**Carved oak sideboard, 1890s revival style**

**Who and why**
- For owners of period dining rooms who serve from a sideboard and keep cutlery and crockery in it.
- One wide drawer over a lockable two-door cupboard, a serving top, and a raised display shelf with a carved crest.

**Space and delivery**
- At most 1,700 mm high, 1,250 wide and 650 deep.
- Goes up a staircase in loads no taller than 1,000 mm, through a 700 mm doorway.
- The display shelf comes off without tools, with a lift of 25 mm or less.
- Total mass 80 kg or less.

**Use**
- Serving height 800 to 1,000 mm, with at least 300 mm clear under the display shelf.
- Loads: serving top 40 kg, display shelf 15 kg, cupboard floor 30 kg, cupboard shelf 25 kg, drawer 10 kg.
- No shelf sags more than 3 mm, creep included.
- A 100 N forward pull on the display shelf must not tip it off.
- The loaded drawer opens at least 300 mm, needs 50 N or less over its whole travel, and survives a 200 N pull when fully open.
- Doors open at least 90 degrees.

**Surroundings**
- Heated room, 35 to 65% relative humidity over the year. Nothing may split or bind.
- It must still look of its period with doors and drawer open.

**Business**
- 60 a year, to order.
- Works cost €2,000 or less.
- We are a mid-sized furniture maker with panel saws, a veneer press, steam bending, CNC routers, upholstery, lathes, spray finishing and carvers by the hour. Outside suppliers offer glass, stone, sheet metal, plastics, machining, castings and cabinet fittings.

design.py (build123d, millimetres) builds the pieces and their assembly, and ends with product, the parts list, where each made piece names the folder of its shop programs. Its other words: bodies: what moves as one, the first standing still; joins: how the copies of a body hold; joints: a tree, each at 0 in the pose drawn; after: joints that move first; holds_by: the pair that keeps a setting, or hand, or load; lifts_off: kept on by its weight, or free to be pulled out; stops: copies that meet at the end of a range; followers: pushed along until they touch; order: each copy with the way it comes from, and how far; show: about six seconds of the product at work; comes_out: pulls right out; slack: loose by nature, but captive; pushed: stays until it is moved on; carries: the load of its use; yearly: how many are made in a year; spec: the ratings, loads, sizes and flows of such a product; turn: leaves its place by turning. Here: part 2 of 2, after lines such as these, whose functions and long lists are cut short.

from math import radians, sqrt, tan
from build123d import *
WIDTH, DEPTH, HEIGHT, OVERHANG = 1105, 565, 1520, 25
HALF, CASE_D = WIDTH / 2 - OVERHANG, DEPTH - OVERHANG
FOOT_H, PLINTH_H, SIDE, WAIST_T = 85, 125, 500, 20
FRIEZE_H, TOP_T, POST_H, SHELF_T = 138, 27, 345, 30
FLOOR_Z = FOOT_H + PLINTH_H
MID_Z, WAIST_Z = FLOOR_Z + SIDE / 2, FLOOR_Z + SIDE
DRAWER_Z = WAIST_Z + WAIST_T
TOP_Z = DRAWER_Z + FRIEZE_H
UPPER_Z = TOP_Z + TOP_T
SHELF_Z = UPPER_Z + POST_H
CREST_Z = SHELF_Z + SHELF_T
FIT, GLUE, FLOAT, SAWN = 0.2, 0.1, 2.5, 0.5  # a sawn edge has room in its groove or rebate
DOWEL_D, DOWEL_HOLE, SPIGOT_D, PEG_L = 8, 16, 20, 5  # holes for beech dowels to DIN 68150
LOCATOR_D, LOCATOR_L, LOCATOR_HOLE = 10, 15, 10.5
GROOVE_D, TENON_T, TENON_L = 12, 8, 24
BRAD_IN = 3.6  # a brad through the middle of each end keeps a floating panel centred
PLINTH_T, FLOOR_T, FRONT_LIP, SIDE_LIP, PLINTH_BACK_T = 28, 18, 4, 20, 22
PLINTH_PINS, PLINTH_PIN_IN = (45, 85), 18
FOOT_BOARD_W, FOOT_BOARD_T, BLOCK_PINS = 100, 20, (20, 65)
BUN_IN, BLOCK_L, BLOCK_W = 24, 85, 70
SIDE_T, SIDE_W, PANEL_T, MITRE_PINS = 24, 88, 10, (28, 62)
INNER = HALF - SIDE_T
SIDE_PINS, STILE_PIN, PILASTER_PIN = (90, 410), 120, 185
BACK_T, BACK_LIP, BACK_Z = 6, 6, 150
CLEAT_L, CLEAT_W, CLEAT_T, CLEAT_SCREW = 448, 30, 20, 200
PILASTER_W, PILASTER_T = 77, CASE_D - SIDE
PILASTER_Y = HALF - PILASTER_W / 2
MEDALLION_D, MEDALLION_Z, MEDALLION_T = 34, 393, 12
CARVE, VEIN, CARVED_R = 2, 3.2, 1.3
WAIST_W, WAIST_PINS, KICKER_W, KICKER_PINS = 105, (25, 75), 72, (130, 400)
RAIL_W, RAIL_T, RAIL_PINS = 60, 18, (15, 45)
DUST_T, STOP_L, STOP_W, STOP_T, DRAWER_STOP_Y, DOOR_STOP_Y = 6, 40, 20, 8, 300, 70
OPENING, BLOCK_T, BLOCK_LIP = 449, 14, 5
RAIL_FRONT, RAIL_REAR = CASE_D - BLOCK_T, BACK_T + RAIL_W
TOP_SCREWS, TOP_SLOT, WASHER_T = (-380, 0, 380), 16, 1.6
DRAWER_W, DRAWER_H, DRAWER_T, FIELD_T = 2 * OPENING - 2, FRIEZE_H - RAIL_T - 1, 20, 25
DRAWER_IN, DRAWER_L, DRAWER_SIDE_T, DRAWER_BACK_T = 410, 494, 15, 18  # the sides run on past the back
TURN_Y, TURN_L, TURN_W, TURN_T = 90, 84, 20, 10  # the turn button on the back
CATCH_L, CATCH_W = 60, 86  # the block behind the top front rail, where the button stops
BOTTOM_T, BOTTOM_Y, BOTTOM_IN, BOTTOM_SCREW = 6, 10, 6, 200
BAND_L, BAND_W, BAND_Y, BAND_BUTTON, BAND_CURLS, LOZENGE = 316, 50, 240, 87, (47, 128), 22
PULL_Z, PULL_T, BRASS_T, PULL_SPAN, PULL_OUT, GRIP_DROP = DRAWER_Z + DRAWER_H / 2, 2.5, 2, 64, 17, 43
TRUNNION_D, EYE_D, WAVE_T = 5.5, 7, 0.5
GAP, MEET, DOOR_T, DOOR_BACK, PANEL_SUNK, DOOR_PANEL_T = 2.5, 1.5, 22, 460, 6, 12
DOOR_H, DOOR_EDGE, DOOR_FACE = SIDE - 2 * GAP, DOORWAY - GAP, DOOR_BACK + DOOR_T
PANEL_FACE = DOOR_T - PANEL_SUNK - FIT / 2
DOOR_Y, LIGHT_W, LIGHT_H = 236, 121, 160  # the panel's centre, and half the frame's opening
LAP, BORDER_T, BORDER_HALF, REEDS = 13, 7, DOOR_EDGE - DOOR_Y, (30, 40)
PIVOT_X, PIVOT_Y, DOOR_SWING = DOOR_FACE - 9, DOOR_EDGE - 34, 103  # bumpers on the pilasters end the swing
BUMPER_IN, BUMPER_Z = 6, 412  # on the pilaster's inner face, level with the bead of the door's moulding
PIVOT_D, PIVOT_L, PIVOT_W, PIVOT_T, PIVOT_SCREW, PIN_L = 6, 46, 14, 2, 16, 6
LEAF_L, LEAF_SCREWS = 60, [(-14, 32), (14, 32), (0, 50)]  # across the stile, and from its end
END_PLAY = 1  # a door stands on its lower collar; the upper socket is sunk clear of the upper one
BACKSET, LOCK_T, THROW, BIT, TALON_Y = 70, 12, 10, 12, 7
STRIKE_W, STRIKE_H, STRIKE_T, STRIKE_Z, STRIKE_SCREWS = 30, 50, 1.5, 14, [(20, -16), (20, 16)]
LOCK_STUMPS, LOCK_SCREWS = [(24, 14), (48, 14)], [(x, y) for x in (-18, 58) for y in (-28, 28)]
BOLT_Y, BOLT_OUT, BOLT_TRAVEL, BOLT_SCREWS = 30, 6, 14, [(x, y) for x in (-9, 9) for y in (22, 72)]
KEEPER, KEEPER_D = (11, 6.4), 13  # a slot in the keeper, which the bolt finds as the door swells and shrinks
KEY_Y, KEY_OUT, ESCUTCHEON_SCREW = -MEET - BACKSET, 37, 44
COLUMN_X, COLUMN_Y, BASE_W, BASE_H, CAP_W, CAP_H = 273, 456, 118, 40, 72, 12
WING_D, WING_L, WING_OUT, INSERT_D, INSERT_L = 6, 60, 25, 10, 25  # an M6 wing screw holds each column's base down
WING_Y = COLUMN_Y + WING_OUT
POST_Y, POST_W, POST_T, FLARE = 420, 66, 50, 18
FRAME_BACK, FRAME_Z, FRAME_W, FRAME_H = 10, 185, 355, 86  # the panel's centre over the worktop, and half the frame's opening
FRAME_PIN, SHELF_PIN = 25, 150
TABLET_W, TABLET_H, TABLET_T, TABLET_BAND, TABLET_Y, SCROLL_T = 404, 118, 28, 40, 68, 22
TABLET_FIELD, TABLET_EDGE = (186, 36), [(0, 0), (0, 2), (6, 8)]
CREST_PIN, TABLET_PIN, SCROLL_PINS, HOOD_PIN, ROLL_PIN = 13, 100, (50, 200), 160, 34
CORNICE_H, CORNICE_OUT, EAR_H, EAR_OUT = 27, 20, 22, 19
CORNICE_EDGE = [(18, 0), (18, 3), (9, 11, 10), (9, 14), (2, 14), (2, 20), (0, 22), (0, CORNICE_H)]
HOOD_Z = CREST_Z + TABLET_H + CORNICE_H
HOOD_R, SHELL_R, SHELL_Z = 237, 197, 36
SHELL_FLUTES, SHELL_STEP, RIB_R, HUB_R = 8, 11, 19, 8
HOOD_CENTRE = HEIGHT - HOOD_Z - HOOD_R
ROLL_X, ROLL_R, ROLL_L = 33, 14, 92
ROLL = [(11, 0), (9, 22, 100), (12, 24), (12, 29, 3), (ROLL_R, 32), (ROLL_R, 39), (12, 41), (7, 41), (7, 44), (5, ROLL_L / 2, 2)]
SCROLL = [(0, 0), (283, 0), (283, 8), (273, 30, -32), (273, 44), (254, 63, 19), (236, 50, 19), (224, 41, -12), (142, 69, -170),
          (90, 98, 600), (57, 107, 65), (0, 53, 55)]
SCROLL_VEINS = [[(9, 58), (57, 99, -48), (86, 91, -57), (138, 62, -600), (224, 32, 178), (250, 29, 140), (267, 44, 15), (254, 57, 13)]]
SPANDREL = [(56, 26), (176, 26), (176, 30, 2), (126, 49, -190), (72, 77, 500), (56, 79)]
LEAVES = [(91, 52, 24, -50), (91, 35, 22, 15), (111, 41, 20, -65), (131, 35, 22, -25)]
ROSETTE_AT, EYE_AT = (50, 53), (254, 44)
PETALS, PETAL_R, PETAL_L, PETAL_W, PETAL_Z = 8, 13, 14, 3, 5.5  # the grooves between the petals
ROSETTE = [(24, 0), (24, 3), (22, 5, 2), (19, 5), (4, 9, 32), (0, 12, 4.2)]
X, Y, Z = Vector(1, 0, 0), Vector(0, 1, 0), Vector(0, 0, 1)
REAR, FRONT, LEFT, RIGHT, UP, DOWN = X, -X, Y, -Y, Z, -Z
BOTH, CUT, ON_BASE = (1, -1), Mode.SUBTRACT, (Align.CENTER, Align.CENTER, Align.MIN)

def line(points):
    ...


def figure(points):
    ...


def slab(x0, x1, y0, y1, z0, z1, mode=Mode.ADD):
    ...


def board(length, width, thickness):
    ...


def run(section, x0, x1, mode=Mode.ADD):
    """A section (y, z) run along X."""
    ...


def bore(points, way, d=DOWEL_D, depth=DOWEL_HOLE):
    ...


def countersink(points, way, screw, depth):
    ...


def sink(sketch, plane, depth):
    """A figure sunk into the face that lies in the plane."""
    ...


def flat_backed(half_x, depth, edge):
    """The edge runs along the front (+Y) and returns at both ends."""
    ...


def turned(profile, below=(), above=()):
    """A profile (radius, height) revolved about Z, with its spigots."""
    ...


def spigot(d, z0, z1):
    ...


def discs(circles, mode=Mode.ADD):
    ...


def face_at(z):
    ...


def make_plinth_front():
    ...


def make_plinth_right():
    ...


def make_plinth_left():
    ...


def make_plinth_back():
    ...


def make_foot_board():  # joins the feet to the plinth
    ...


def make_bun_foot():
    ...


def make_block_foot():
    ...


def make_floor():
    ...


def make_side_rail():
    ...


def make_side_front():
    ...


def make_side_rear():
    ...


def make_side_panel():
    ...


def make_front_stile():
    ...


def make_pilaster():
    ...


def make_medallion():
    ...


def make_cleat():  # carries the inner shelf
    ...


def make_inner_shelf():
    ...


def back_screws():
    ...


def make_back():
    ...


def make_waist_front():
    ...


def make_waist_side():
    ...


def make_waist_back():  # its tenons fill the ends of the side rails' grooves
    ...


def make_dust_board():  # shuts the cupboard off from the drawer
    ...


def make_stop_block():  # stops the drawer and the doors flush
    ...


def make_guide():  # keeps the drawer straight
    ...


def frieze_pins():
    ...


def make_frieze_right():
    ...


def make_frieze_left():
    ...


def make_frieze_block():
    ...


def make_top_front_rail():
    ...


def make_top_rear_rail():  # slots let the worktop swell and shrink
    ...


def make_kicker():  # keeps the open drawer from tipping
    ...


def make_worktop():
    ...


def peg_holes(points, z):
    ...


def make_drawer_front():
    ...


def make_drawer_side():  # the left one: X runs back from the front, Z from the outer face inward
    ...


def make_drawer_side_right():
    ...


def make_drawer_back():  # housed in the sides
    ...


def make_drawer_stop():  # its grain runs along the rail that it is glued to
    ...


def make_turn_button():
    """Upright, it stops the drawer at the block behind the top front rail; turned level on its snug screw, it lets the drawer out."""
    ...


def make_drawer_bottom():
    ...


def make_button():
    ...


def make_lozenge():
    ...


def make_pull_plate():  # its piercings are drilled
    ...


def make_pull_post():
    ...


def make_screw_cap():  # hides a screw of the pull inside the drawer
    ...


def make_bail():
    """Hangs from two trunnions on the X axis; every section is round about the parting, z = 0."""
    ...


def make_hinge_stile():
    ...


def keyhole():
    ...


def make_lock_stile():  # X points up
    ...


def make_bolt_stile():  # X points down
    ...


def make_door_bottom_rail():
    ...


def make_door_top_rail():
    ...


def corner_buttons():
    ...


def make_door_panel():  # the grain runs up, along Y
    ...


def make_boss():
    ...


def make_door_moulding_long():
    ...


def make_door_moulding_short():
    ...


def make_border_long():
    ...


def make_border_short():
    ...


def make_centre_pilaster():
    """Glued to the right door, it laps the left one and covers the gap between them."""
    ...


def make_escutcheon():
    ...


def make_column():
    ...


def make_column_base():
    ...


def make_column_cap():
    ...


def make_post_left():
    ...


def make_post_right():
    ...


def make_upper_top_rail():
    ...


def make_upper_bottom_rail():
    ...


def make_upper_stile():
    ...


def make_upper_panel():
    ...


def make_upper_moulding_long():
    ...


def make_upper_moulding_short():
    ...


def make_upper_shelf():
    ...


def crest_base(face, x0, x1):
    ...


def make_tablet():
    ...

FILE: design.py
def make_cornice():
    with BuildPart() as p:
        flat_backed(TABLET_W / 2 + CORNICE_OUT, TABLET_T + CORNICE_OUT, CORNICE_EDGE)
        bore([(s * TABLET_PIN, CREST_PIN, 0) for s in BOTH], Z)
        bore([(s * x, y, CORNICE_H) for x, y in ((ROLL_PIN, ROLL_X), (HOOD_PIN, CREST_PIN)) for s in BOTH], -Z)
    return p.part

def shell_flutes():
    """Each flute of the shell flares from a small ball at the hub to a large one under the arch."""
    angles = [(k - (SHELL_FLUTES - 1) / 2) * SHELL_STEP for k in range(SHELL_FLUTES)]
    rims = [Vector(0, SHELL_R - RIB_R - 1, SHELL_Z + 2).rotate(Axis.Z, a) + Y * HOOD_CENTRE for a in angles]
    return [(Vector(rim.X / 3.2, HUB_R, SHELL_Z + 1), rim) for rim in rims]


def make_hood():
    foot, low = TABLET_W / 2 + CORNICE_OUT, TABLET_T + CORNICE_OUT
    front, spring = low + EAR_OUT, sqrt(HOOD_R**2 - (EAR_H - HOOD_CENTRE) ** 2)

    def cyma(x, y, dx, dy):
        return [(x, y), (x + dx / 2, y + dy / 2, 13 if dx > dy else -13), (x + dx, y + dy, -13 if dx > dy else 13)]

    with BuildPart() as p:
        with BuildSketch() as outline:
            add(figure([(0, 0), *cyma(foot, 0, EAR_OUT, EAR_H - 4), (foot + EAR_OUT, EAR_H), (spring, EAR_H),
                        (0, HEIGHT - HOOD_Z, HOOD_R)]))
            fillet(outline.vertices().sort_by_distance((spring, EAR_H, 0))[0], 10)  # the cutter's radius
            mirror(about=Plane.YZ)
        extrude(amount=front)
        run([*cyma(0, low, EAR_H - 4, EAR_OUT), (0, front)], -WIDTH / 2, WIDTH / 2, CUT)
        steps = [(0, SHELL_Z), (SHELL_R, SHELL_Z), (SHELL_R, 39), (SHELL_R + 4, 39), (SHELL_R + 10, 44, 8), (SHELL_R + 14, 44),
                 (SHELL_R + 14, low)]
        arch = figure([*steps, *cyma(HOOD_R - EAR_H, low, EAR_H - 4, EAR_OUT), (0, front)])
        revolve(Pos(0, HOOD_CENTRE) * (Plane.XZ * arch), Axis((0, HOOD_CENTRE, 0), Z), mode=CUT)
        for hub, rim in shell_flutes():
            span = (rim - hub).length
            lean = (RIB_R - HUB_R) / span
            side = sqrt(1 - lean**2)
            drop = figure([(span + RIB_R, 0), (span - RIB_R * lean, RIB_R * side, RIB_R), (-HUB_R * lean, HUB_R * side),
                           (-HUB_R, 0, HUB_R)])
            plane = Plane(hub, x_dir=rim - hub, z_dir=(rim - hub).cross(Z))
            revolve(plane * drop, Axis(hub, rim - hub), mode=CUT)
        with BuildSketch(face_at(ROLL_X - ROLL_R - 1)):  # seat of the roll
            RectangleRounded(ROLL_L + 6, 4 * ROLL_R + 2, 9)
        extrude(amount=front, mode=CUT)
        bore([(s * HOOD_PIN, 0, CREST_PIN) for s in BOTH], Y)
    return p.part


def make_roll():
    with BuildPart() as p:
        turned(ROLL)
        mirror(about=Plane.XY)
        bore([(ROLL_R, 0, s * ROLL_PIN) for s in BOTH], -X)
    return p.part


def make_scroll_right():
    with BuildSketch() as ground:
        add(figure(SPANDREL))
        discs([(*ROSETTE_AT, ROSETTE[0][0] + 5)])
        discs([(*ROSETTE_AT, ROSETTE[0][0] + 1)], CUT)
        for x, y, length, angle in LEAVES:
            with Locations(Pos(x, y) * Rot(0, 0, angle)):
                add(figure([(-length / 2, 0, length * 0.7), (length / 2, 0, length * 0.7)]), mode=CUT)
        for vein in SCROLL_VEINS:
            SlotArc(line(vein), VEIN)
    with BuildPart() as p:
        board(2 * SCROLL[1][0], TABLET_H, SCROLL_T)
        crest_base(SCROLL_T, 0, SCROLL[1][0])
        extrude(figure(SCROLL), 2 * SCROLL_T, mode=Mode.INTERSECT)
        sink(ground.sketch, face_at(SCROLL_T), CARVE)
        peg_holes([ROSETTE_AT, EYE_AT], SCROLL_T)
        bore([(x, 0, CREST_PIN) for x in SCROLL_PINS], Y)
    return p.part


def make_scroll_left():
    return mirror(make_scroll_right(), Plane.YZ)


def make_rosette():
    with BuildPart() as p:
        turned(ROSETTE, spigot(DOWEL_D, -PEG_L, 0))
        with BuildSketch(face_at(PETAL_Z)):
            with PolarLocations(PETAL_R, PETALS, 180 / PETALS):
                SlotOverall(PETAL_L, PETAL_W)
        extrude(amount=10, mode=CUT)
    return p.part


# Bought parts


def make_dowel(d, length):
    with BuildPart() as p:
        Cylinder((d - GLUE) / 2, length)
        chamfer(p.edges().filter_by(GeomType.CIRCLE), 0.8)
    return p.part


def make_wood_screw(d, length):
    with BuildPart() as p:
        turned([(0.1, -length), (d / 2, 1.2 * d - length), (d / 2, -d / 2), (d, 0)])
    return p.part


def make_brad():
    with BuildPart() as p:
        turned([(0, -15), (0.6, -13.5), (0.6, 0)])
    return p.part


def make_pan_screw(d, length, head_d, head_h, tip):
    with BuildPart() as p:
        turned([(tip / 2, -length), (d / 2, d - tip - length), (d / 2, 0), (head_d / 2, 0), (head_d / 2, 0.45 * head_h),
                (0.3 * head_d, head_h)])
    return p.part


def make_washer(bore_d, outside, thickness):
    with BuildPart() as p:
        Cylinder(outside / 2, thickness, align=ON_BASE)
        Hole(bore_d / 2)
    return p.part

def make_wing_screw():
    with BuildPart() as p:
        turned([(WING_D / 2 - 0.6, -WING_L), (WING_D / 2, 0.6 - WING_L), (WING_D / 2, 0), (6.5, 0), (5, 7)])
        with BuildSketch(Plane.XZ):
            add(figure([(0, 1), (6, 1), (15, 8), (9, 15, 4.7), (3, 6), (0, 6)]))
            mirror(about=Plane.YZ)
        extrude(amount=1.2, both=True)
    return p.part


def make_insert():
    with BuildPart() as p:
        turned([(INSERT_D / 2, -INSERT_L), (INSERT_D / 2, 0)])
        Hole(WING_D / 2)
    return p.part


def pivot_plate():
    with BuildSketch() as plate:
        SlotOverall(PIVOT_L, PIVOT_W)
    extrude(plate.sketch, PIVOT_T)
    countersink([(s * PIVOT_SCREW, 0, PIVOT_T) for s in BOTH], -Z, 3, PIVOT_T)


def make_pivot_pin():
    """Its leaf is cranked round the door's back and screwed on from inside."""
    back, collar, r = DOOR_BACK - PIVOT_X - PIVOT_T, PIVOT_T + GAP, (PIVOT_D - FIT) / 2
    with BuildPart() as p:
        slab(-PIVOT_L / 2, PIVOT_L / 2, back, PIVOT_W / 2, 0, PIVOT_T)
        slab(-PIVOT_L / 2, PIVOT_L / 2, back, back + PIVOT_T, PIVOT_T - LEAF_L, 0)
        turned([(5, 0), (5, collar), (r, collar), (r, collar + PIN_L - 1), (r - 1, collar + PIN_L)])
        countersink([(u, back, PIVOT_T - v) for u, v in LEAF_SCREWS], Y, 3, PIVOT_T)
    return p.part


def make_pivot_socket():
    with BuildPart() as p:
        pivot_plate()
        Hole(PIVOT_D / 2)
    return p.part


def make_keeper():
    with BuildPart() as p:
        pivot_plate()
        with BuildSketch():
            SlotOverall(*KEEPER)
        extrude(amount=PIVOT_T, mode=CUT)
    return p.part


def make_strike():
    with BuildPart() as p:
        slab(0, STRIKE_W, -STRIKE_H / 2, STRIKE_H / 2, 0, STRIKE_T)
        countersink([(*uv, STRIKE_T) for uv in STRIKE_SCREWS], -Z, 3, STRIKE_T)
    return p.part


def make_bumper():
    with BuildPart() as p:
        turned([(4.2, -3), (5, -2.2), (5, 0)])
    return p.part

def make_lock_case():  # the sprung lever that holds the bolt at each end of its throw is left out
    """Rim cupboard lock; the key turns on the pin at the origin, and X points to the door's edge."""
    with BuildPart() as p:
        slab(-26, BACKSET, -35, 35, 0, 1.5)
        slab(-26, BACKSET, -22, 22, 0, LOCK_T)
        slab(-24.5, BACKSET - 1.5, -20.5, 20.5, 1.5, LOCK_T - 1.5, CUT)
        slab(0, BACKSET, TALON_Y - 0.1, 20.5, 1.5, 7.1, CUT)
        extrude(keyhole(), 1.5, mode=CUT)
        with Locations((0, 0, 1.5)):
            Cylinder(1.5, LOCK_T - 1.5, align=ON_BASE)
        with Locations(LOCK_STUMPS):
            Cylinder(2, LOCK_T, align=ON_BASE)
        slab(-24.5, BACKSET - 1.5, 14, 20.5, 7.1, LOCK_T)
        countersink([(*xy, 1.5) for xy in LOCK_SCREWS], -Z, 3, 1.5)
    return p.part


def make_lock_bolt():
    """Drawn thrown. The key's bit enters the notch in its lower edge; the slots end its travel."""
    reach = sqrt(BIT**2 - TALON_Y**2) + 0.05
    with BuildPart() as p:
        slab(-12, BACKSET + THROW, TALON_Y, 20.4, STRIKE_T + 0.3, 7)
        slab(THROW - reach, reach, TALON_Y, BIT + 1, 0, 7, CUT)
        with BuildSketch():
            with Locations([(x + THROW / 2, y) for x, y in LOCK_STUMPS]):
                SlotCenterToCenter(THROW, 4.1)
        extrude(amount=7, mode=CUT)
    return p.part


def make_key():
    bow = -DOOR_T - KEY_OUT
    with BuildPart() as p:
        turned([(2, bow + 8), (2, bow + 12), (3.2, bow + 14), (2.5, bow + 17), (2.5, LOCK_T - 1.6)])
        with Locations(Pos(0, 0, bow) * Rot(0, 90, 0)):
            Torus(8.5, 1.8)
        with BuildSketch(face_at(1.7)):
            with Locations((0, -BIT / 2)):
                SlotOverall(BIT, 3, rotation=90)
        extrude(amount=5)
        bore([(0, 0, LOCK_T)], -Z, 3.2, LOCK_T)
    return p.part


def make_bolt_case():  # the friction spring under the slide is left out
    with BuildPart() as p:
        slab(-14, 14, 0, 80, 0, 1.5)
        for y in (4, 40, 40 + 8 + 6 + BOLT_TRAVEL):
            slab(-4.5, 4.5, y, y + 8, 0, BOLT_OUT + 4.5)
        bore([(0, 0, BOLT_OUT)], Y, 6.2, 80)
        countersink([(*xy, 1.5) for xy in BOLT_SCREWS], -Z, 3, 1.5)
    return p.part


def make_bolt_slide():
    with BuildPart() as p:
        with Locations(Plane((0, 2 - BOLT_TRAVEL, BOLT_OUT), z_dir=Y)):
            Cylinder(3, 88, align=ON_BASE)
        slab(-2, 2, 48, 54, BOLT_OUT, BOLT_OUT + 9)
        with Locations((0, 51, BOLT_OUT + 11)):
            Sphere(4.5)
    return p.part


# Order of assembly. It also gathers the glued joins and the places of dowels, screws and ornaments.

joins, places = [], {}


def at(origin, y_dir, z_dir):
    return Plane(origin, x_dir=y_dir.cross(z_dir), z_dir=z_dir).location


def put(way, *copies, glue=(), travel=600):
    joins.extend([copy, other, "glue"] for copy in copies for other in glue)
    return {"put": list(copies), "from": list(way.normalized()), "travel": travel}


def fit(piece, way, spots, *glue, travel=80):
    """The next copies of a piece, at points or places, coming in along way."""
    known = places.setdefault(piece, [])
    copies = [f"{piece}-{len(known) + k + 1}" for k in range(len(spots))]
    known += [spot if isinstance(spot, Location) else Plane(spot, z_dir=way).location for spot in spots]
    return put(way, *copies, glue=glue, travel=travel)


def dowelled(way, spots, onto, copy, moving=None):
    """Dowels go into one piece, and the other, or the group that holds it, is pushed onto them."""
    joins.append([copy, onto, "glue"])
    return [fit("Dowel", way, spots, onto, copy), put(way, moving or copy)]


def bradded(way, spots, *rails):
    """Brads are driven into tight pilots, through the back of a frame and the panel's tongue."""
    step = fit("Brad", way, spots)
    joins.extend([brad, rail, "press"] for brad, rail in zip(step["put"], rails))  # they are nailed
    return step


def hooked(step, first):
    """To leave its place, the piece first moves by this much, and then the way that it came."""
    return {"put": step["put"], "path": [list(first), [step["travel"] * v for v in step["from"]]]}


def group(name, *steps):
    return {"group": name, "steps": list(steps)}


def members(steps):
    return [c for s in steps for c in (members(s["steps"]) if "group" in s else s["put"]) if c[0] != "@"]


def mitred(x, y, z, half_y, half_z, across, upright, top, bottom, left, right):
    """Four mitred sticks glued round a rectangle on a face that looks forward."""
    sticks = [(across, DOWN, half_z, top), (across, UP, half_z, bottom), (upright, RIGHT, half_y, left), (upright, LEFT, half_y, right)]
    return [fit(piece, FRONT, [at(Vector(x, y, z) - inward * half, inward, FRONT)], onto) for piece, inward, half, onto in sticks]


def ornaments(x, y, z, onto):
    return [fit("Button", FRONT, [(x, y + s * BAND_BUTTON, z) for s in BOTH], onto),
            fit("Lozenge", FRONT, [at((x, y, z), UP + LEFT, FRONT)], onto)]


HANDS = [(1, 1, "left"), (2, -1, "right")]


def plinth_steps():
    steps = [{"put": ["Plinth front-1"]}]
    for n, s, hand in HANDS:
        pins = [(PLINTH_PIN_IN - CASE_D, s * (HALF - PLINTH_PIN_IN), FOOT_H + z) for z in PLINTH_PINS]
        steps += dowelled(REAR + s * Y, pins, "Plinth front-1", f"Plinth {hand}-1")
    steps.append(put(REAR, "Plinth back-1", glue=["Plinth left-1", "Plinth right-1"]))
    for n, s, hand in HANDS:
        steps += [put(DOWN, f"Foot board-{n}", glue=["Plinth front-1", f"Plinth {hand}-1", "Plinth back-1"]),
                  put(DOWN, f"Bun foot-{n}", glue=[f"Foot board-{n}"]),
                  *dowelled(DOWN, [(-x, s * (HALF - BLOCK_W / 2), FOOT_H) for x in BLOCK_PINS], f"Foot board-{n}", f"Block foot-{n}")]
    return steps + [put(UP, "Floor-1", glue=[f"Plinth {rail}-1" for rail in ("front", "left", "right", "back")]),
                    *let_in("Pivot socket", pivots(FLOOR_Z), UP), *let_in("Keeper", [Vector(BOLT_OUT - DOOR_BACK, BOLT_Y, FLOOR_Z)], UP)]


def pivots(z):
    return [Vector(-PIVOT_X, s * PIVOT_Y, z) for s in BOTH]


def let_in(piece, centres, way):
    return [fit(piece, way, [at(c - way * PIVOT_T, FRONT, way) for c in centres]),
            fit("Short screw", way, [c + Y * k * PIVOT_SCREW for c in centres for k in BOTH])]


def side_steps(n, s, hand):
    front, rear, bottom, top, stile = f"Side front-{n}", f"Side rear-{n}", f"Side rail-{n}", f"Side rail-{n + 2}", f"Front stile-{n}"
    y = s * (HALF - SIDE_T / 2)

    def corner(sx, sz):
        return [(-SIDE / 2 + sx * (SIDE / 2 - d), y, MID_Z + sz * (SIDE / 2 - d)) for d in MITRE_PINS]

    joins.append([bottom, rear, "glue"])
    side = group(f"{hand} side", {"put": [front]}, *dowelled(REAR + DOWN, corner(-1, -1), front, bottom), put(REAR + UP, f"Side panel-{n}"),
                 group(f"{hand} half", {"put": [rear]}, *dowelled(FRONT + UP, corner(1, 1), rear, top)),
                 fit("Dowel", REAR + UP, corner(1, -1), bottom, rear), *dowelled(REAR + UP, corner(-1, 1), front, top, f"@{hand} half"),
                 bradded(-s * Y, [(-SIDE / 2, s * INNER, MID_Z + k * (SIDE / 2 - SIDE_W + BRAD_IN)) for k in BOTH], top, bottom),
                 *dowelled(-s * Y, [(SIDE_T / 2 - SIDE, s * INNER, MID_Z + k * STILE_PIN) for k in BOTH], front, stile),
                 *dowelled(FRONT, [(-SIDE, s * PILASTER_Y, MID_Z + k * PILASTER_PIN) for k in BOTH], stile, f"Pilaster-{n}"),
                 fit("Medallion", FRONT, [(MEDALLION_T - CASE_D, s * PILASTER_Y, FLOOR_Z + MEDALLION_Z)], f"Pilaster-{n}"),
                 put(-s * Y, f"Cleat-{n}"),
                 fit("Long screw", -s * Y, [(-SIDE / 2 + k * CLEAT_SCREW, s * (INNER - CLEAT_T), MID_Z) for k in BOTH]))
    return [side, *dowelled(UP, [(-x, y, FLOOR_Z) for x in SIDE_PINS], f"Plinth {hand}-1", bottom, f"@{hand} side")]


def door_group(n, s, hand):
    hinge, meet = f"Hinge stile-{n}", ("Bolt stile-1", "Lock stile-1")[n - 1]
    top, bottom, panel = f"Door top rail-{n}", f"Door bottom rail-{n}", f"Door panel-{n}"
    frame, y, face = (top, bottom, *(hinge, meet)[::s]), s * DOOR_Y, -DOOR_BACK - PANEL_FACE
    steps = [{"put": [hinge]}, put(-s * Y, top, bottom, glue=[hinge]), put(-s * Y, panel), put(-s * Y, meet, glue=[top, bottom]),
             bradded(REAR, [(-DOOR_BACK, y, MID_Z + k * (LIGHT_H + BRAD_IN)) for k in BOTH], top, bottom),
             *mitred(-DOOR_FACE, y, MID_Z, LIGHT_W + LAP, LIGHT_H + LAP, "Door moulding short", "Door moulding long", *frame),
             *mitred(-DOOR_FACE, y, MID_Z, BORDER_HALF, DOOR_H / 2, "Border short", "Border long", *frame),
             fit("Boss", FRONT, [(face, y, MID_Z)], panel),
             fit("Button", FRONT, [(face, y + u, MID_Z + v) for u, v in corner_buttons()], panel)]
    if hand == "left":
        steps += [put(REAR, "Strike-1"), screwed_inside(STRIKE_T, MEET, MID_Z + STRIKE_Z, STRIKE_SCREWS)]
    else:
        steps += [put(FRONT, "Centre pilaster-1", glue=[meet]), put(FRONT, "Escutcheon-1"),
                  fit("Brass screw", FRONT, [(-DOOR_FACE - BRASS_T, KEY_Y, MID_Z + k * ESCUTCHEON_SCREW) for k in BOTH])]
    return group(f"{hand} door", *steps)


def screwed_inside(thickness, y, z, holes):
    return fit("Short screw", REAR, [(thickness - DOOR_BACK, y + u, z + v) for u, v in holes])


def door_steps(n, s, hand):
    """The door is slid into the finished case against its lower leaf; the upper leaf is then raised into its socket."""
    low, high = (Vector(-PIVOT_X, s * PIVOT_Y, z) for z in (FLOOR_Z + GAP, WAIST_Z - GAP))
    steps = [door_group(n, s, hand), fit("Pivot pin", UP, [at(low + UP * PIVOT_T, FRONT, DOWN)]), put(FRONT, f"@{hand} door"),
             screwed_inside(PIVOT_T, low.Y, low.Z, LEAF_SCREWS),
             hooked(fit("Pivot pin", REAR, [at(high + DOWN * PIVOT_T, FRONT, UP)]), DOWN * (PIN_L + 0.5)),
             screwed_inside(PIVOT_T, high.Y, high.Z, [(u, -v) for u, v in LEAF_SCREWS])]
    if hand == "left":
        return steps + [hooked(put(REAR, "Bolt case-1", "Bolt slide-1"), UP * BOLT_TRAVEL), screwed_inside(1.5, BOLT_Y, low.Z, BOLT_SCREWS)]
    return steps + [put(REAR, "Lock case-1", "Lock bolt-1"), screwed_inside(1.5, KEY_Y, MID_Z, LOCK_SCREWS)]


def bumper_step(n, s):
    spot = (BUMPER_IN - CASE_D, s * (HALF - PILASTER_W), FLOOR_Z + BUMPER_Z)
    return fit("Bumper", -s * Y, [at(spot, UP, s * Y)], f"Pilaster-{n}")


def waist_steps():
    steps = [{"put": ["Waist front-1"]}]
    for n, s, hand in HANDS:
        steps += dowelled(REAR + s * Y, [(d - CASE_D, s * (HALF - d), WAIST_Z + WAIST_T / 2) for d in WAIST_PINS], "Waist front-1",
                          f"Waist side-{n}")
        steps.append(put(UP, f"Guide-{n}", glue=[f"Waist side-{n}"]))
    steps += [put(REAR, "Dust board-1", glue=["Waist front-1"]), put(REAR, "Waist back-1", glue=["Waist side-1", "Waist side-2"]),
              *let_in("Pivot socket", pivots(WAIST_Z + END_PLAY), DOWN),
              fit("Stop block", UP, [at((DRAWER_T - RAIL_FRONT, s * DRAWER_STOP_Y, DRAWER_Z), REAR, UP) for s in BOTH], "Waist front-1"),
              fit("Stop block", DOWN, [at((-DOOR_BACK, s * DOOR_STOP_Y, WAIST_Z), REAR, DOWN) for s in BOTH], "Waist front-1")]
    steps = [group("waist", *steps), put(UP, "@waist")]
    for n, s, hand in HANDS:
        joins.extend([f"Waist side-{n}", other, "glue"] for other in (f"Side rail-{n + 2}", f"Frieze {hand}-1"))
        joins.extend(["Waist front-1", other, "glue"] for other in (f"Pilaster-{n}", f"Front stile-{n}"))
        pins = [(-x, s * (HALF - SIDE_T / 2), WAIST_Z + WAIST_T / 2) for x in SIDE_PINS]
        steps.append(fit("Long dowel", UP, pins, f"Side rail-{n + 2}", f"Waist side-{n}", f"Frieze {hand}-1"))
    return steps


def top_steps():
    rails = {"front": "Top front rail-1", "rear": "Top rear rail-1"}

    def pins(row, s):
        return [(-x, s * INNER, TOP_Z - RAIL_T / 2) for x in frieze_pins()[row]]

    steps = [{"put": ["Frieze left-1"]}]
    for row, rail in {**rails, "kicker": "Kicker-1"}.items():
        steps += dowelled(RIGHT, pins(row, 1), "Frieze left-1", rail)
    steps += [group("right frieze", {"put": ["Frieze right-1"]}, *dowelled(LEFT, pins("kicker", -1), "Frieze right-1", "Kicker-2")),
              *[fit("Dowel", RIGHT, pins(row, -1), rail, "Frieze right-1") for row, rail in rails.items()], put(RIGHT, "@right frieze"),
              put(DOWN, "Drawer stop-1", glue=[rails["front"]]), put(UP, "Worktop-1"),
              fit("Long screw", DOWN, [(RAIL_W / 2 - RAIL_FRONT, y, TOP_Z - RAIL_T) for y in TOP_SCREWS]),
              fit("Washer", DOWN, [(RAIL_W / 2 - RAIL_REAR, y, TOP_Z - RAIL_T) for y in TOP_SCREWS]),
              fit("Slot screw", DOWN, [(RAIL_W / 2 - RAIL_REAR, y, TOP_Z - RAIL_T - WASHER_T) for y in TOP_SCREWS])]
    joins.extend([rail, "Frieze right-1", "glue"] for rail in rails.values())
    return [group("top", *steps), put(UP, "@top"),
            *[put(FRONT, f"Frieze block-{n}", glue=[f"Frieze {hand}-1", rails["front"]]) for n, s, hand in HANDS]]


DRAWER_X = DRAWER_T - RAIL_FRONT  # the inner face of the drawer's front
DRAWER_REAR, PULL_X = DRAWER_X + DRAWER_IN, DRAWER_X - FIELD_T - PULL_T
TURN_AT = Vector(DRAWER_REAR + DRAWER_BACK_T, 0, DRAWER_Z + TURN_Y)
DRAWER_OUT = TURN_AT.X + RAIL_FRONT - RAIL_W - CATCH_W  # with the button turned level it goes on, out of the case


def drawer_group():
    front, back, posts = "Drawer front-1", "Drawer back-1", [s * PULL_SPAN / 2 for s in BOTH]
    return group("drawer", {"put": ["Drawer side-1"]}, put(RIGHT, front, back, glue=["Drawer side-1"]),
                 put(RIGHT, "Drawer side right-1", glue=[front, back]), put(REAR, "Drawer bottom-1"),
                 fit("Screw", DOWN, [(DRAWER_REAR + DRAWER_BACK_T / 2, s * BOTTOM_SCREW, DRAWER_Z + BOTTOM_Y) for s in BOTH]),
                 *[step for s in BOTH for step in ornaments(DRAWER_X - FIELD_T, s * BAND_Y, PULL_Z, front)], put(FRONT, "Pull plate-1"),
                 group("pull", {"put": ["Bail-1"]}, put(LEFT, "Pull post-1"), put(RIGHT, "Pull post-2")), put(FRONT, "@pull"),
                 fit("Washer", REAR, [(DRAWER_X, y, PULL_Z) for y in posts]),
                 fit("Wave washer", REAR, [(DRAWER_X + WASHER_T, y, PULL_Z) for y in posts]),
                 fit("Pull screw", REAR, [(DRAWER_X + WASHER_T + WAVE_T, y, PULL_Z) for y in posts]),
                 fit("Screw cap", REAR, [(DRAWER_X, y, PULL_Z) for y in posts], front))


def upper_group():
    top, bottom, stiles, shelf = "Upper top rail-1", "Upper bottom rail-1", ["Upper stile-1", "Upper stile-2"], "Upper shelf-1"
    frame_x = -FRAME_BACK - DOOR_T / 2
    steps = [{"put": [bottom]}, put(UP, *stiles, glue=[bottom]), put(UP, "Upper panel-1"), put(UP, top, glue=stiles),
             bradded(REAR, [(-FRAME_BACK, s * (FRAME_W + BRAD_IN), UPPER_Z + FRAME_Z) for s in BOTH], *stiles),
             *mitred(-FRAME_BACK - DOOR_T, 0, UPPER_Z + FRAME_Z, FRAME_W + LAP, FRAME_H + LAP, "Upper moulding long",
                     "Upper moulding short", top, bottom, *stiles)]
    for n, s, hand in HANDS:
        post, y = f"Post {hand}-1", s * (POST_Y + POST_W / 2)
        steps += [fit("Dowel", s * Y, [(frame_x, s * POST_Y, UPPER_Z + FRAME_PIN)], bottom, post),
                  fit("Dowel", s * Y, [(frame_x, s * POST_Y, SHELF_Z - FRAME_PIN)], top, post),
                  put(s * Y, post, glue=[stiles[n - 1]]), fit("Dowel", UP, [(-POST_T / 2, y, SHELF_Z)], post, shelf),
                  fit("Locating dowel", DOWN, [(-POST_T / 2, y, UPPER_Z + 20 - LOCATOR_L)], post)]
    steps += dowelled(UP, [(frame_x, s * SHELF_PIN, SHELF_Z) for s in BOTH], top, shelf)
    for n, s, hand in HANDS:
        column = f"Column-{n}"
        joins.append([column, shelf, "glue"])
        steps += [group(f"{hand} column", {"put": [column]}, put(DOWN, f"Column base-{n}", glue=[column]),
                        fit("Insert", DOWN, [(-COLUMN_X, s * WING_Y, UPPER_Z)]),
                        put(UP, f"Column cap-{n}", glue=[column])), put(DOWN, f"@{hand} column")]
    steps += [*dowelled(UP, [(-CREST_PIN, s * TABLET_PIN, CREST_Z) for s in BOTH], shelf, "Tablet-1"),
              *ornaments(-TABLET_T - TABLET_EDGE[-1][1], 0, CREST_Z + TABLET_Y, "Tablet-1")]
    for n, s, hand in HANDS:
        scroll = f"Scroll {hand}-1"
        steps += dowelled(UP, [(-CREST_PIN, s * (TABLET_W / 2 + x), CREST_Z) for x in SCROLL_PINS], shelf, scroll)
        steps += [fit(piece, FRONT, [(-SCROLL_T, s * (TABLET_W / 2 + u), CREST_Z + v)], scroll)
                  for piece, (u, v) in (("Rosette", ROSETTE_AT), ("Button", EYE_AT))]
    return group("upper", *steps, *dowelled(UP, [(-CREST_PIN, s * TABLET_PIN, HOOD_Z - CORNICE_H) for s in BOTH], "Tablet-1", "Cornice-1"),
                 fit("Dowel", UP, [(-ROLL_X, s * ROLL_PIN, HOOD_Z) for s in BOTH], "Cornice-1", "Roll-1"), put(UP, "Roll-1"),
                 *dowelled(UP, [(-CREST_PIN, s * HOOD_PIN, HOOD_Z) for s in BOTH], "Cornice-1", "Hood-1"))


def wing_steps(s):
    under = Vector(-COLUMN_X, s * WING_Y, TOP_Z - RAIL_T)
    return [fit("Wide washer", DOWN, [under]), fit("Wing screw", DOWN, [under + DOWN * WASHER_T])]


# The case is glued up first. Doors, upper unit and drawer go in afterwards, and come out again without harm to it.
left_door, right_door, wings = door_steps(*HANDS[0]), door_steps(*HANDS[1]), {hand: wing_steps(s) for n, s, hand in HANDS}
drawer = [drawer_group(), put(FRONT, "@drawer"), {**put(REAR, "Turn button-1"), "turn": {"at": TURN_AT, "axis": REAR, "angle": 90}},
          fit("Button screw", REAR, [TURN_AT + REAR * TURN_T])]
upper = [upper_group(), put(UP, "@upper")]
order = [*plinth_steps(), *side_steps(*HANDS[0]), *side_steps(*HANDS[1]), *waist_steps(), *top_steps(), *left_door, *right_door,
         *[bumper_step(n, s) for n, s, hand in HANDS], put(REAR, "Inner shelf-1"), *upper, *wings["left"], *wings["right"], *drawer,
         put(REAR, "Back-1"), fit("Screw", REAR, [(0, y, z) for y, z in back_screws()]), put(FRONT, "Key-1")]
joins += [["Inner shelf-1", f"Cleat-{n}", "rests"] for n in (1, 2)]

if __name__ == "__main__":

    def copies(part, spots):
        return [spot * part for spot in spots]

    def flat(x, y, z):
        """Lying level, Y forward."""
        return at((x, y, z), FRONT, UP)

    def upright(x, y, z):
        """Standing, the face forward."""
        return at((x, y, z), UP, FRONT)

    lock, bolt = at((-DOOR_BACK, KEY_Y, MID_Z), UP, REAR), at((-DOOR_BACK, BOLT_Y, FLOOR_Z + GAP), UP, REAR)
    assembly = Compound(children=[
        upright(-CASE_D, 0, FOOT_H) * make_plinth_front(),  # Plinth front-1
        at((0, HALF, FOOT_H), UP, LEFT) * make_plinth_left(),  # Plinth left-1
        at((0, -HALF, FOOT_H), UP, RIGHT) * make_plinth_right(),  # Plinth right-1
        upright(-BACK_T, 0, FOOT_H + FOOT_BOARD_T) * make_plinth_back(),  # Plinth back-1
        *copies(make_foot_board(), [at((0, s * HALF, FOOT_H + FOOT_BOARD_T / 2), -s * Y, -s * Z) for s in BOTH]),  # Foot board
        *copies(make_bun_foot(), [Pos(BUN_IN - CASE_D, s * (HALF - BUN_IN), 0) for s in BOTH]),  # Bun foot
        *copies(make_block_foot(), [Pos(0, s * (HALF - BLOCK_W / 2), 0) for s in BOTH]),  # Block foot
        flat(0, 0, FLOOR_Z - FLOOR_T) * make_floor(),  # Floor-1
        *copies(make_side_rail(), [at((-SIDE / 2, s * INNER, z), way, s * Y) for z, way in ((FLOOR_Z, UP), (WAIST_Z, DOWN)) for s in BOTH]),  # Side rail
        *copies(make_side_front(), [at((-SIDE, s * INNER, MID_Z), REAR, s * Y) for s in BOTH]),  # Side front
        *copies(make_side_rear(), [at((0, s * INNER, MID_Z), FRONT, s * Y) for s in BOTH]),  # Side rear
        *copies(make_side_panel(), [at((-SIDE / 2, s * (HALF - SIDE_T / 2), MID_Z), REAR, Y) for s in BOTH]),  # Side panel
        *copies(make_front_stile(), [at((-SIDE, s * INNER, MID_Z), -s * Y, FRONT) for s in BOTH]),  # Front stile

        *copies(make_pilaster(), [flat(-SIDE, s * PILASTER_Y, FLOOR_Z) for s in BOTH]),  # Pilaster
        *copies(make_medallion(), places["Medallion"]),  # Medallion
        *copies(make_cleat(), [at((-SIDE / 2, s * INNER, MID_Z), UP, -s * Y) for s in BOTH]),  # Cleat
        flat(-BACK_T - 1, 0, MID_Z + CLEAT_W / 2) * make_inner_shelf(),  # Inner shelf-1
        at((-BACK_T, 0, BACK_Z), UP, REAR) * make_back(),  # Back-1
        flat(0, 0, WAIST_Z) * make_waist_front(),  # Waist front-1
        *copies(make_waist_side(), [at((0, s * HALF, WAIST_Z + WAIST_T * (s > 0)), -s * Y, -s * Z) for s in BOTH]),  # Waist side
        flat(-BACK_T, 0, WAIST_Z) * make_waist_back(),  # Waist back-1
        flat(GROOVE_D - FLOAT - RAIL_REAR, 0, WAIST_Z + (WAIST_T - DUST_T) / 2) * make_dust_board(),  # Dust board-1
        *copies(make_stop_block(), places["Stop block"]),  # Stop block
        *copies(make_guide(), [at((-(RAIL_FRONT + RAIL_REAR) / 2, s * OPENING, DRAWER_Z), s * Y, UP) for s in BOTH]),  # Guide
        at((0, INNER, DRAWER_Z), UP, LEFT) * make_frieze_left(),  # Frieze left-1
        at((0, -INNER, DRAWER_Z), UP, RIGHT) * make_frieze_right(),  # Frieze right-1
        *copies(make_frieze_block(), [at((-RAIL_FRONT, s * (HALF + OPENING) / 2, DRAWER_Z + FRIEZE_H / 2), s * Y, FRONT) for s in BOTH]),  # Frieze block
        flat(RAIL_W - RAIL_FRONT, 0, TOP_Z - RAIL_T) * make_top_front_rail(),  # Top front rail-1
        flat(RAIL_W - RAIL_FRONT + CATCH_W, 0, TOP_Z - RAIL_T) * make_drawer_stop(),  # Drawer stop-1
        flat(-BACK_T, 0, TOP_Z - RAIL_T) * make_top_rear_rail(),  # Top rear rail-1
        *copies(make_kicker(), [at((0, s * INNER, TOP_Z - RAIL_T / 2), -s * Y, -s * Z) for s in BOTH]),  # Kicker
        flat(0, 0, TOP_Z) * make_worktop(),  # Worktop-1
        upright(DRAWER_X, 0, DRAWER_Z) * make_drawer_front(),  # Drawer front-1
        at((DRAWER_X, DRAWER_W / 2, DRAWER_Z), UP, RIGHT) * make_drawer_side(),  # Drawer side-1
        at((DRAWER_X, -DRAWER_W / 2, DRAWER_Z), UP, LEFT) * make_drawer_side_right(),  # Drawer side right-1
        at((DRAWER_REAR, 0, DRAWER_Z), UP, REAR) * make_drawer_back(),  # Drawer back-1
        at(TURN_AT, RIGHT, REAR) * make_turn_button(),  # Turn button-1
        flat(DRAWER_REAR + DRAWER_BACK_T, 0, DRAWER_Z + BOTTOM_Y) * make_drawer_bottom(),  # Drawer bottom-1
        upright(PULL_X + PULL_T, 0, PULL_Z) * make_pull_plate(),  # Pull plate-1
        *copies(make_pull_post(), [upright(PULL_X, s * PULL_SPAN / 2, PULL_Z) for s in BOTH]),  # Pull post
        upright(PULL_X - PULL_OUT, 0, PULL_Z) * make_bail(),  # Bail-1
        *copies(make_screw_cap(), places["Screw cap"]),  # Screw cap
        *copies(make_hinge_stile(), [at((-DOOR_BACK, s * (DOOR_Y + LIGHT_W), MID_Z), s * Y, FRONT) for s in BOTH]),  # Hinge stile
        at((-DOOR_BACK, DOOR_Y - LIGHT_W, MID_Z), RIGHT, FRONT) * make_bolt_stile(),  # Bolt stile-1
        at((-DOOR_BACK, LIGHT_W - DOOR_Y, MID_Z), LEFT, FRONT) * make_lock_stile(),  # Lock stile-1
        *copies(make_door_top_rail(), [upright(-DOOR_BACK, s * DOOR_Y, MID_Z + LIGHT_H) for s in BOTH]),  # Door top rail
        *copies(make_door_bottom_rail(), [at((-DOOR_BACK, s * DOOR_Y, MID_Z - LIGHT_H), DOWN, FRONT) for s in BOTH]),  # Door bottom rail
        *copies(make_door_panel(), [upright(-DOOR_BACK - PANEL_FACE, s * DOOR_Y, MID_Z) for s in BOTH]),  # Door panel
        *copies(make_door_moulding_long(), places["Door moulding long"]),  # Door moulding long
        *copies(make_door_moulding_short(), places["Door moulding short"]),  # Door moulding short
        *copies(make_border_long(), places["Border long"]),  # Border long
        *copies(make_border_short(), places["Border short"]),  # Border short
        *copies(make_boss(), places["Boss"]),  # Boss
        *copies(make_button(), places["Button"]),  # Button
        *copies(make_lozenge(), places["Lozenge"]),  # Lozenge
        flat(-DOOR_FACE - BORDER_T, 0, FLOOR_Z + GAP) * make_centre_pilaster(),  # Centre pilaster-1
        upright(-DOOR_FACE, KEY_Y, MID_Z) * make_escutcheon(),  # Escutcheon-1
        *copies(make_column(), [Pos(-COLUMN_X, s * COLUMN_Y, UPPER_Z + BASE_H) for s in BOTH]),  # Column
        *copies(make_column_base(), [at((-COLUMN_X, s * COLUMN_Y, UPPER_Z), s * Y, UP) for s in BOTH]),  # Column base
        *copies(make_column_cap(), [Pos(-COLUMN_X, s * COLUMN_Y, SHELF_Z - CAP_H) for s in BOTH]),  # Column cap
        flat(0, POST_Y, UPPER_Z) * make_post_left(),  # Post left-1
        flat(0, -POST_Y, UPPER_Z) * make_post_right(),  # Post right-1
        upright(-FRAME_BACK, 0, UPPER_Z + FRAME_Z + FRAME_H) * make_upper_top_rail(),  # Upper top rail-1
        at((-FRAME_BACK, 0, UPPER_Z + FRAME_Z - FRAME_H), DOWN, FRONT) * make_upper_bottom_rail(),  # Upper bottom rail-1
        *copies(make_upper_stile(), [at((-FRAME_BACK, s * FRAME_W, UPPER_Z + FRAME_Z), s * Y, FRONT) for s in BOTH]),  # Upper stile
        upright(-FRAME_BACK - PANEL_FACE, 0, UPPER_Z + FRAME_Z) * make_upper_panel(),  # Upper panel-1
        *copies(make_upper_moulding_long(), places["Upper moulding long"]),  # Upper moulding long
        *copies(make_upper_moulding_short(), places["Upper moulding short"]),  # Upper moulding short
        flat(0, 0, SHELF_Z) * make_upper_shelf(),  # Upper shelf-1
        upright(0, 0, CREST_Z) * make_tablet(),  # Tablet-1
        flat(0, 0, HOOD_Z - CORNICE_H) * make_cornice(),  # Cornice-1
        upright(0, 0, HOOD_Z) * make_hood(),  # Hood-1
        at((-ROLL_X, 0, HOOD_Z + ROLL_R), FRONT, LEFT) * make_roll(),  # Roll-1
        upright(0, TABLET_W / 2, CREST_Z) * make_scroll_left(),  # Scroll left-1
        upright(0, -TABLET_W / 2, CREST_Z) * make_scroll_right(),  # Scroll right-1
        *copies(make_rosette(), places["Rosette"]),  # Rosette
        *copies(make_pivot_pin(), places["Pivot pin"]),  # Pivot pin
        *copies(make_pivot_socket(), places["Pivot socket"]),  # Pivot socket
        *copies(make_keeper(), places["Keeper"]),  # Keeper
        *copies(make_bumper(), places["Bumper"]),  # Bumper
        at((-DOOR_BACK, MEET, MID_Z + STRIKE_Z), UP, REAR) * make_strike(),  # Strike-1
        lock * make_lock_case(),  # Lock case-1
        lock * make_lock_bolt(),  # Lock bolt-1
        lock * make_key(),  # Key-1
        bolt * make_bolt_case(),  # Bolt case-1
        bolt * make_bolt_slide(),  # Bolt slide-1
        *copies(make_dowel(DOWEL_D, 30), places["Dowel"]),  # Dowel
        *copies(make_dowel(DOWEL_D, 50), places["Long dowel"]),  # Long dowel
        *copies(make_dowel(LOCATOR_D, 40), places["Locating dowel"]),  # Locating dowel
        *copies(make_wood_screw(2.5, 12), places["Brass screw"]),  # Brass screw
        *copies(make_wood_screw(3, 16), places["Short screw"]),  # Short screw
        *copies(make_wood_screw(3, 25), places["Screw"]),  # Screw
        *copies(make_wood_screw(4, 25), places["Button screw"]),  # Button screw
        *copies(make_wood_screw(4, 40), places["Long screw"]),  # Long screw
        *copies(make_pan_screw(4.2, 38, 8, 3.5, 0.8), places["Slot screw"]),  # Slot screw
        *copies(make_pan_screw(4, 35, 8, 3.1, 3.1), places["Pull screw"]),  # Pull screw
        *copies(make_washer(4.3, 12, WASHER_T), places["Washer"]),  # Washer
        *copies(make_washer(4.3, 9, WAVE_T), places["Wave washer"]),  # Wave washer
        *copies(make_washer(6.4, 18, WASHER_T), places["Wide washer"]),  # Wide washer
        *copies(make_wing_screw(), places["Wing screw"]),  # Wing screw
        *copies(make_insert(), places["Insert"]),  # Insert
        *copies(make_brad(), places["Brad"]),  # Brad
    ])

# The worktop, both shelves and the side and door panels are glued up from boards; each is drawn and sawn as one piece
# The doors' stiles are quarter-sawn, so that the gap between them and the lock's bite change little
STAIN = "#b4561a stained oak"
MADE = {
    ("oak", STAIN):
        "Plinth front, Plinth left, Plinth right, Bun foot, Side rail, Side front, Side rear, Side panel, Front stile, Pilaster, "
        "Medallion, Waist front, Waist side, Frieze left, Frieze right, Frieze block, Top front rail, Worktop, Drawer front, "
        "Hinge stile, Bolt stile, Lock stile, Door top rail, Door bottom rail, Door panel, Door moulding long, Door moulding short, "
        "Border long, Border short, Boss, Button, Lozenge, Centre pilaster, Column, Column base, Column cap, Post left, Post right, "
        "Upper top rail, Upper bottom rail, Upper stile, Upper panel, Upper moulding long, Upper moulding short, Upper shelf, Tablet, "
        "Cornice, Hood, Roll, Scroll left, Scroll right, Rosette, Screw cap",
    ("pine", "#b4561a stained pine"): "Block foot",
    ("pine", "pine"): "Plinth back, Foot board, Cleat, Inner shelf, Waist back, Top rear rail",
    ("beech", "beech"): "Stop block, Drawer stop, Guide, Kicker, Drawer side, Drawer side right, Drawer back, Turn button",
    ("plywood", STAIN): "Floor",  # oak-faced
    ("plywood", "oak"): "Back, Drawer bottom, Dust board",  # oak-faced
    ("brass C260", "brass"): "Escutcheon",
    ("brass C360", "brass"): "Pull post",
    ("brass CC754S", "brass"): "Bail, Pull plate",
}
LOCK = {"bought": "rim cupboard lock with key, backset 70", "material": "mild steel S235", "finish": "steel"}
BOLT = {"bought": "cupboard barrel bolt 80 with friction spring", "material": "brass C260", "finish": "brass"}
STEEL, BEECH = {"material": "mild steel S235", "finish": "brass"}, {"material": "beech", "finish": "beech"}
ZINC = {"material": "mild steel S235", "finish": "zinc steel"}
UNSCREWED = 360 * (LOCATOR_L + 1)


def thread(male, d, pitch, length):
    return {"male": male, "d": d, "pitch": pitch, "from": [0, 0, 0], "to": [0, 0, -length]}


product = {
    "name": "Carved oak sideboard",
    "yearly": 60,
    "pieces": {
        **{name: {"folder": name.lower().replace(" ", "_"), "material": material, "finish": finish}
           for (material, finish), names in MADE.items() for name in names.split(", ")},
        "Pivot pin": {"bought": "cranked cabinet pivot hinge 46, pin leaf", **STEEL},
        "Pivot socket": {"bought": "cranked cabinet pivot hinge 46, socket plate", **STEEL},
        "Lock case": LOCK, "Lock bolt": LOCK, "Key": {**LOCK, "bought": "hollow cupboard key"},
        "Strike": {**LOCK, "bought": "flat striking plate 30 x 50"},
        "Bolt case": BOLT, "Bolt slide": BOLT, "Keeper": {**BOLT, "bought": "keeper plate 46 x 14 for a 6 mm bolt"},
        "Bumper": {"bought": "leather pad 10 x 3", "material": "leather", "finish": "#8a4216 leather"},
        "Dowel": {"bought": "beech dowel 8 x 30", **BEECH},
        "Long dowel": {"bought": "beech dowel 8 x 50", **BEECH},
        "Locating dowel": {"bought": "beech dowel 10 x 40", **BEECH},
        "Brass screw": {"bought": "WOOD 2.5x12", "finish": "brass"},
        "Short screw": {"bought": "WOOD 3x16"},
        "Screw": {"bought": "WOOD 3x25"},
        "Button screw": {"bought": "WOOD 4x25"},
        "Long screw": {"bought": "WOOD 4x40"},
        "Slot screw": {"bought": "TAPPING 4.2x38"},
        "Pull screw": {"bought": "ISO7045 M4x35"},
        "Wing screw": {"bought": "wing screw DIN 316 M6 x 60", **ZINC, "threads": [thread(True, WING_D, 1, WING_L)]},
        "Insert": {"bought": "screw-in wood insert M6, 10 x 25", **ZINC,
                   "threads": [thread(False, WING_D, 1, INSERT_L), thread(True, INSERT_D, -2.5, INSERT_L)]},
        "Washer": {"bought": "heavy washer DIN 7349 M4", **ZINC},
        "Wide washer": {"bought": "wide washer ISO 7093 M6", **ZINC},
        "Wave washer": {"bought": "DIN137 M4"},  # keeps the pull tight when the drawer's front shrinks
        "Brad": {"bought": "brad nail 1.2 x 15", "material": "stainless steel 304", "finish": "steel"},
    },
    "bodies": {
        "case": ["Plinth front-1"],
        "drawer": [c for c in members(drawer) if c not in ("Bail-1", "Turn button-1")],
        "bail": ["Bail-1"], "turn button": ["Turn button-1"],
        "left door": [c for c in members(left_door) if c != "Bolt slide-1"], "door bolt": ["Bolt slide-1"],
        "right door": [c for c in members(right_door) if c != "Lock bolt-1"], "lock bolt": ["Lock bolt-1"], "key": ["Key-1"],
        "upper": members(upper), **{f"{hand} wing screw": members(steps) for hand, steps in wings.items()},
    },
    "joins": joins,
    "joints": [
        {"name": "drawer", "type": "slide", "on": "case", "moves": "drawer", "at": [DRAWER_X, 0, PULL_Z], "axis": FRONT,
         "range": [0, DRAWER_OUT]},
        {"name": "turn button", "type": "hinge", "on": "drawer", "moves": "turn button", "at": TURN_AT, "axis": REAR,
         "holds_by": ["Turn button-1", "Drawer back-1"]},
        {"name": "bail", "type": "hinge", "on": "drawer", "moves": "bail", "at": [PULL_X - PULL_OUT, 0, PULL_Z], "axis": LEFT,
         "slack": True},
        {"name": "right door", "type": "hinge", "on": "case", "moves": "right door", "at": [-PIVOT_X, -PIVOT_Y, MID_Z], "axis": UP,
         "range": [0, DOOR_SWING], "after": {"key.turn": 360}},
        {"name": "key", "type": "turn-slide", "on": "right door", "moves": "key", "at": [-DOOR_BACK, KEY_Y, MID_Z], "axis": REAR,
         "range": {"slide": [-40, 0], "turn": [0, 360]}, "comes_out": True},
        {"name": "lock bolt", "type": "slide", "on": "right door", "moves": "lock bolt", "at": [-DOOR_BACK, KEY_Y, MID_Z], "axis": RIGHT,
         "range": [0, THROW]},
        {"name": "left door", "type": "hinge", "on": "case", "moves": "left door", "at": [-PIVOT_X, PIVOT_Y, MID_Z], "axis": DOWN,
         "range": [0, DOOR_SWING], "after": {"key.turn": 360, "right door": 90, "door bolt": BOLT_TRAVEL}},
        {"name": "door bolt", "type": "slide", "on": "left door", "moves": "door bolt", "at": [BOLT_OUT - DOOR_BACK, BOLT_Y, FLOOR_Z],
         "axis": UP, "range": [0, BOLT_TRAVEL], "holds_by": ["Bolt case-1", "Bolt slide-1"]},
        {"name": "upper unit", "type": "slide", "on": "case", "moves": "upper", "at": [-COLUMN_X, 0, UPPER_Z], "axis": UP,
         "range": [0, LOCATOR_L], "after": {f"{hand} wing screw": UNSCREWED for hand in wings}, "lifts_off": True, "comes_out": True},
        *[{"name": f"{hand} wing screw", "type": "screw", "on": "upper", "moves": f"{hand} wing screw", "axis": DOWN, "pitch": 1,
           "at": [-COLUMN_X, s * WING_Y, UPPER_Z], "range": [0, UNSCREWED], "comes_out": True} for n, s, hand in HANDS],
    ],

    "stops": [
        {"joint": "drawer", "at": 0, "between": ["Drawer front-1", "Stop block-1"]},
        {"joint": "drawer", "at": DRAWER_OUT, "between": ["Turn button-1", "Drawer stop-1"]},
        {"joint": "left door", "at": 0, "between": ["Bolt stile-1", "Stop block-3"]},
        {"joint": "right door", "at": 0, "between": ["Lock stile-1", "Stop block-4"]},
        {"joint": "left door", "at": DOOR_SWING, "between": ["Door moulding short-1", "Bumper-1"]},
        {"joint": "right door", "at": DOOR_SWING, "between": ["Door moulding short-3", "Bumper-2"]},
    ],
    "followers": [{"joint": "lock bolt", "between": ["Lock bolt-1", "Key-1"], "pushed": True}],
    "order": order,
    "show": [
        {"move": {"bail": 60}, "seconds": 0.4}, {"move": {"drawer": 300}, "seconds": 1}, {"move": {"drawer": 0, "bail": 0}, "seconds": 0.8},
        {"move": {"key.turn": 360}, "seconds": 0.9}, {"move": {"right door": 95}, "seconds": 1.2},
        {"move": {"door bolt": BOLT_TRAVEL}, "seconds": 0.4}, {"move": {"left door": 95}, "seconds": 1.2},
    ],
    "carries": [{"on": ["Worktop-1"], "newtons": 400}, {"on": ["Upper shelf-1"], "newtons": 150}, {"on": ["Inner shelf-1"], "newtons": 250},
                {"on": ["Floor-1"], "newtons": 300}, {"on": ["Drawer bottom-1"], "newtons": 100}],
    "spec": {"size": [DEPTH, WIDTH, HEIGHT], "loads": [{"joint": "drawer", "newtons": 200}]},  # a hard pull against the open stop
}
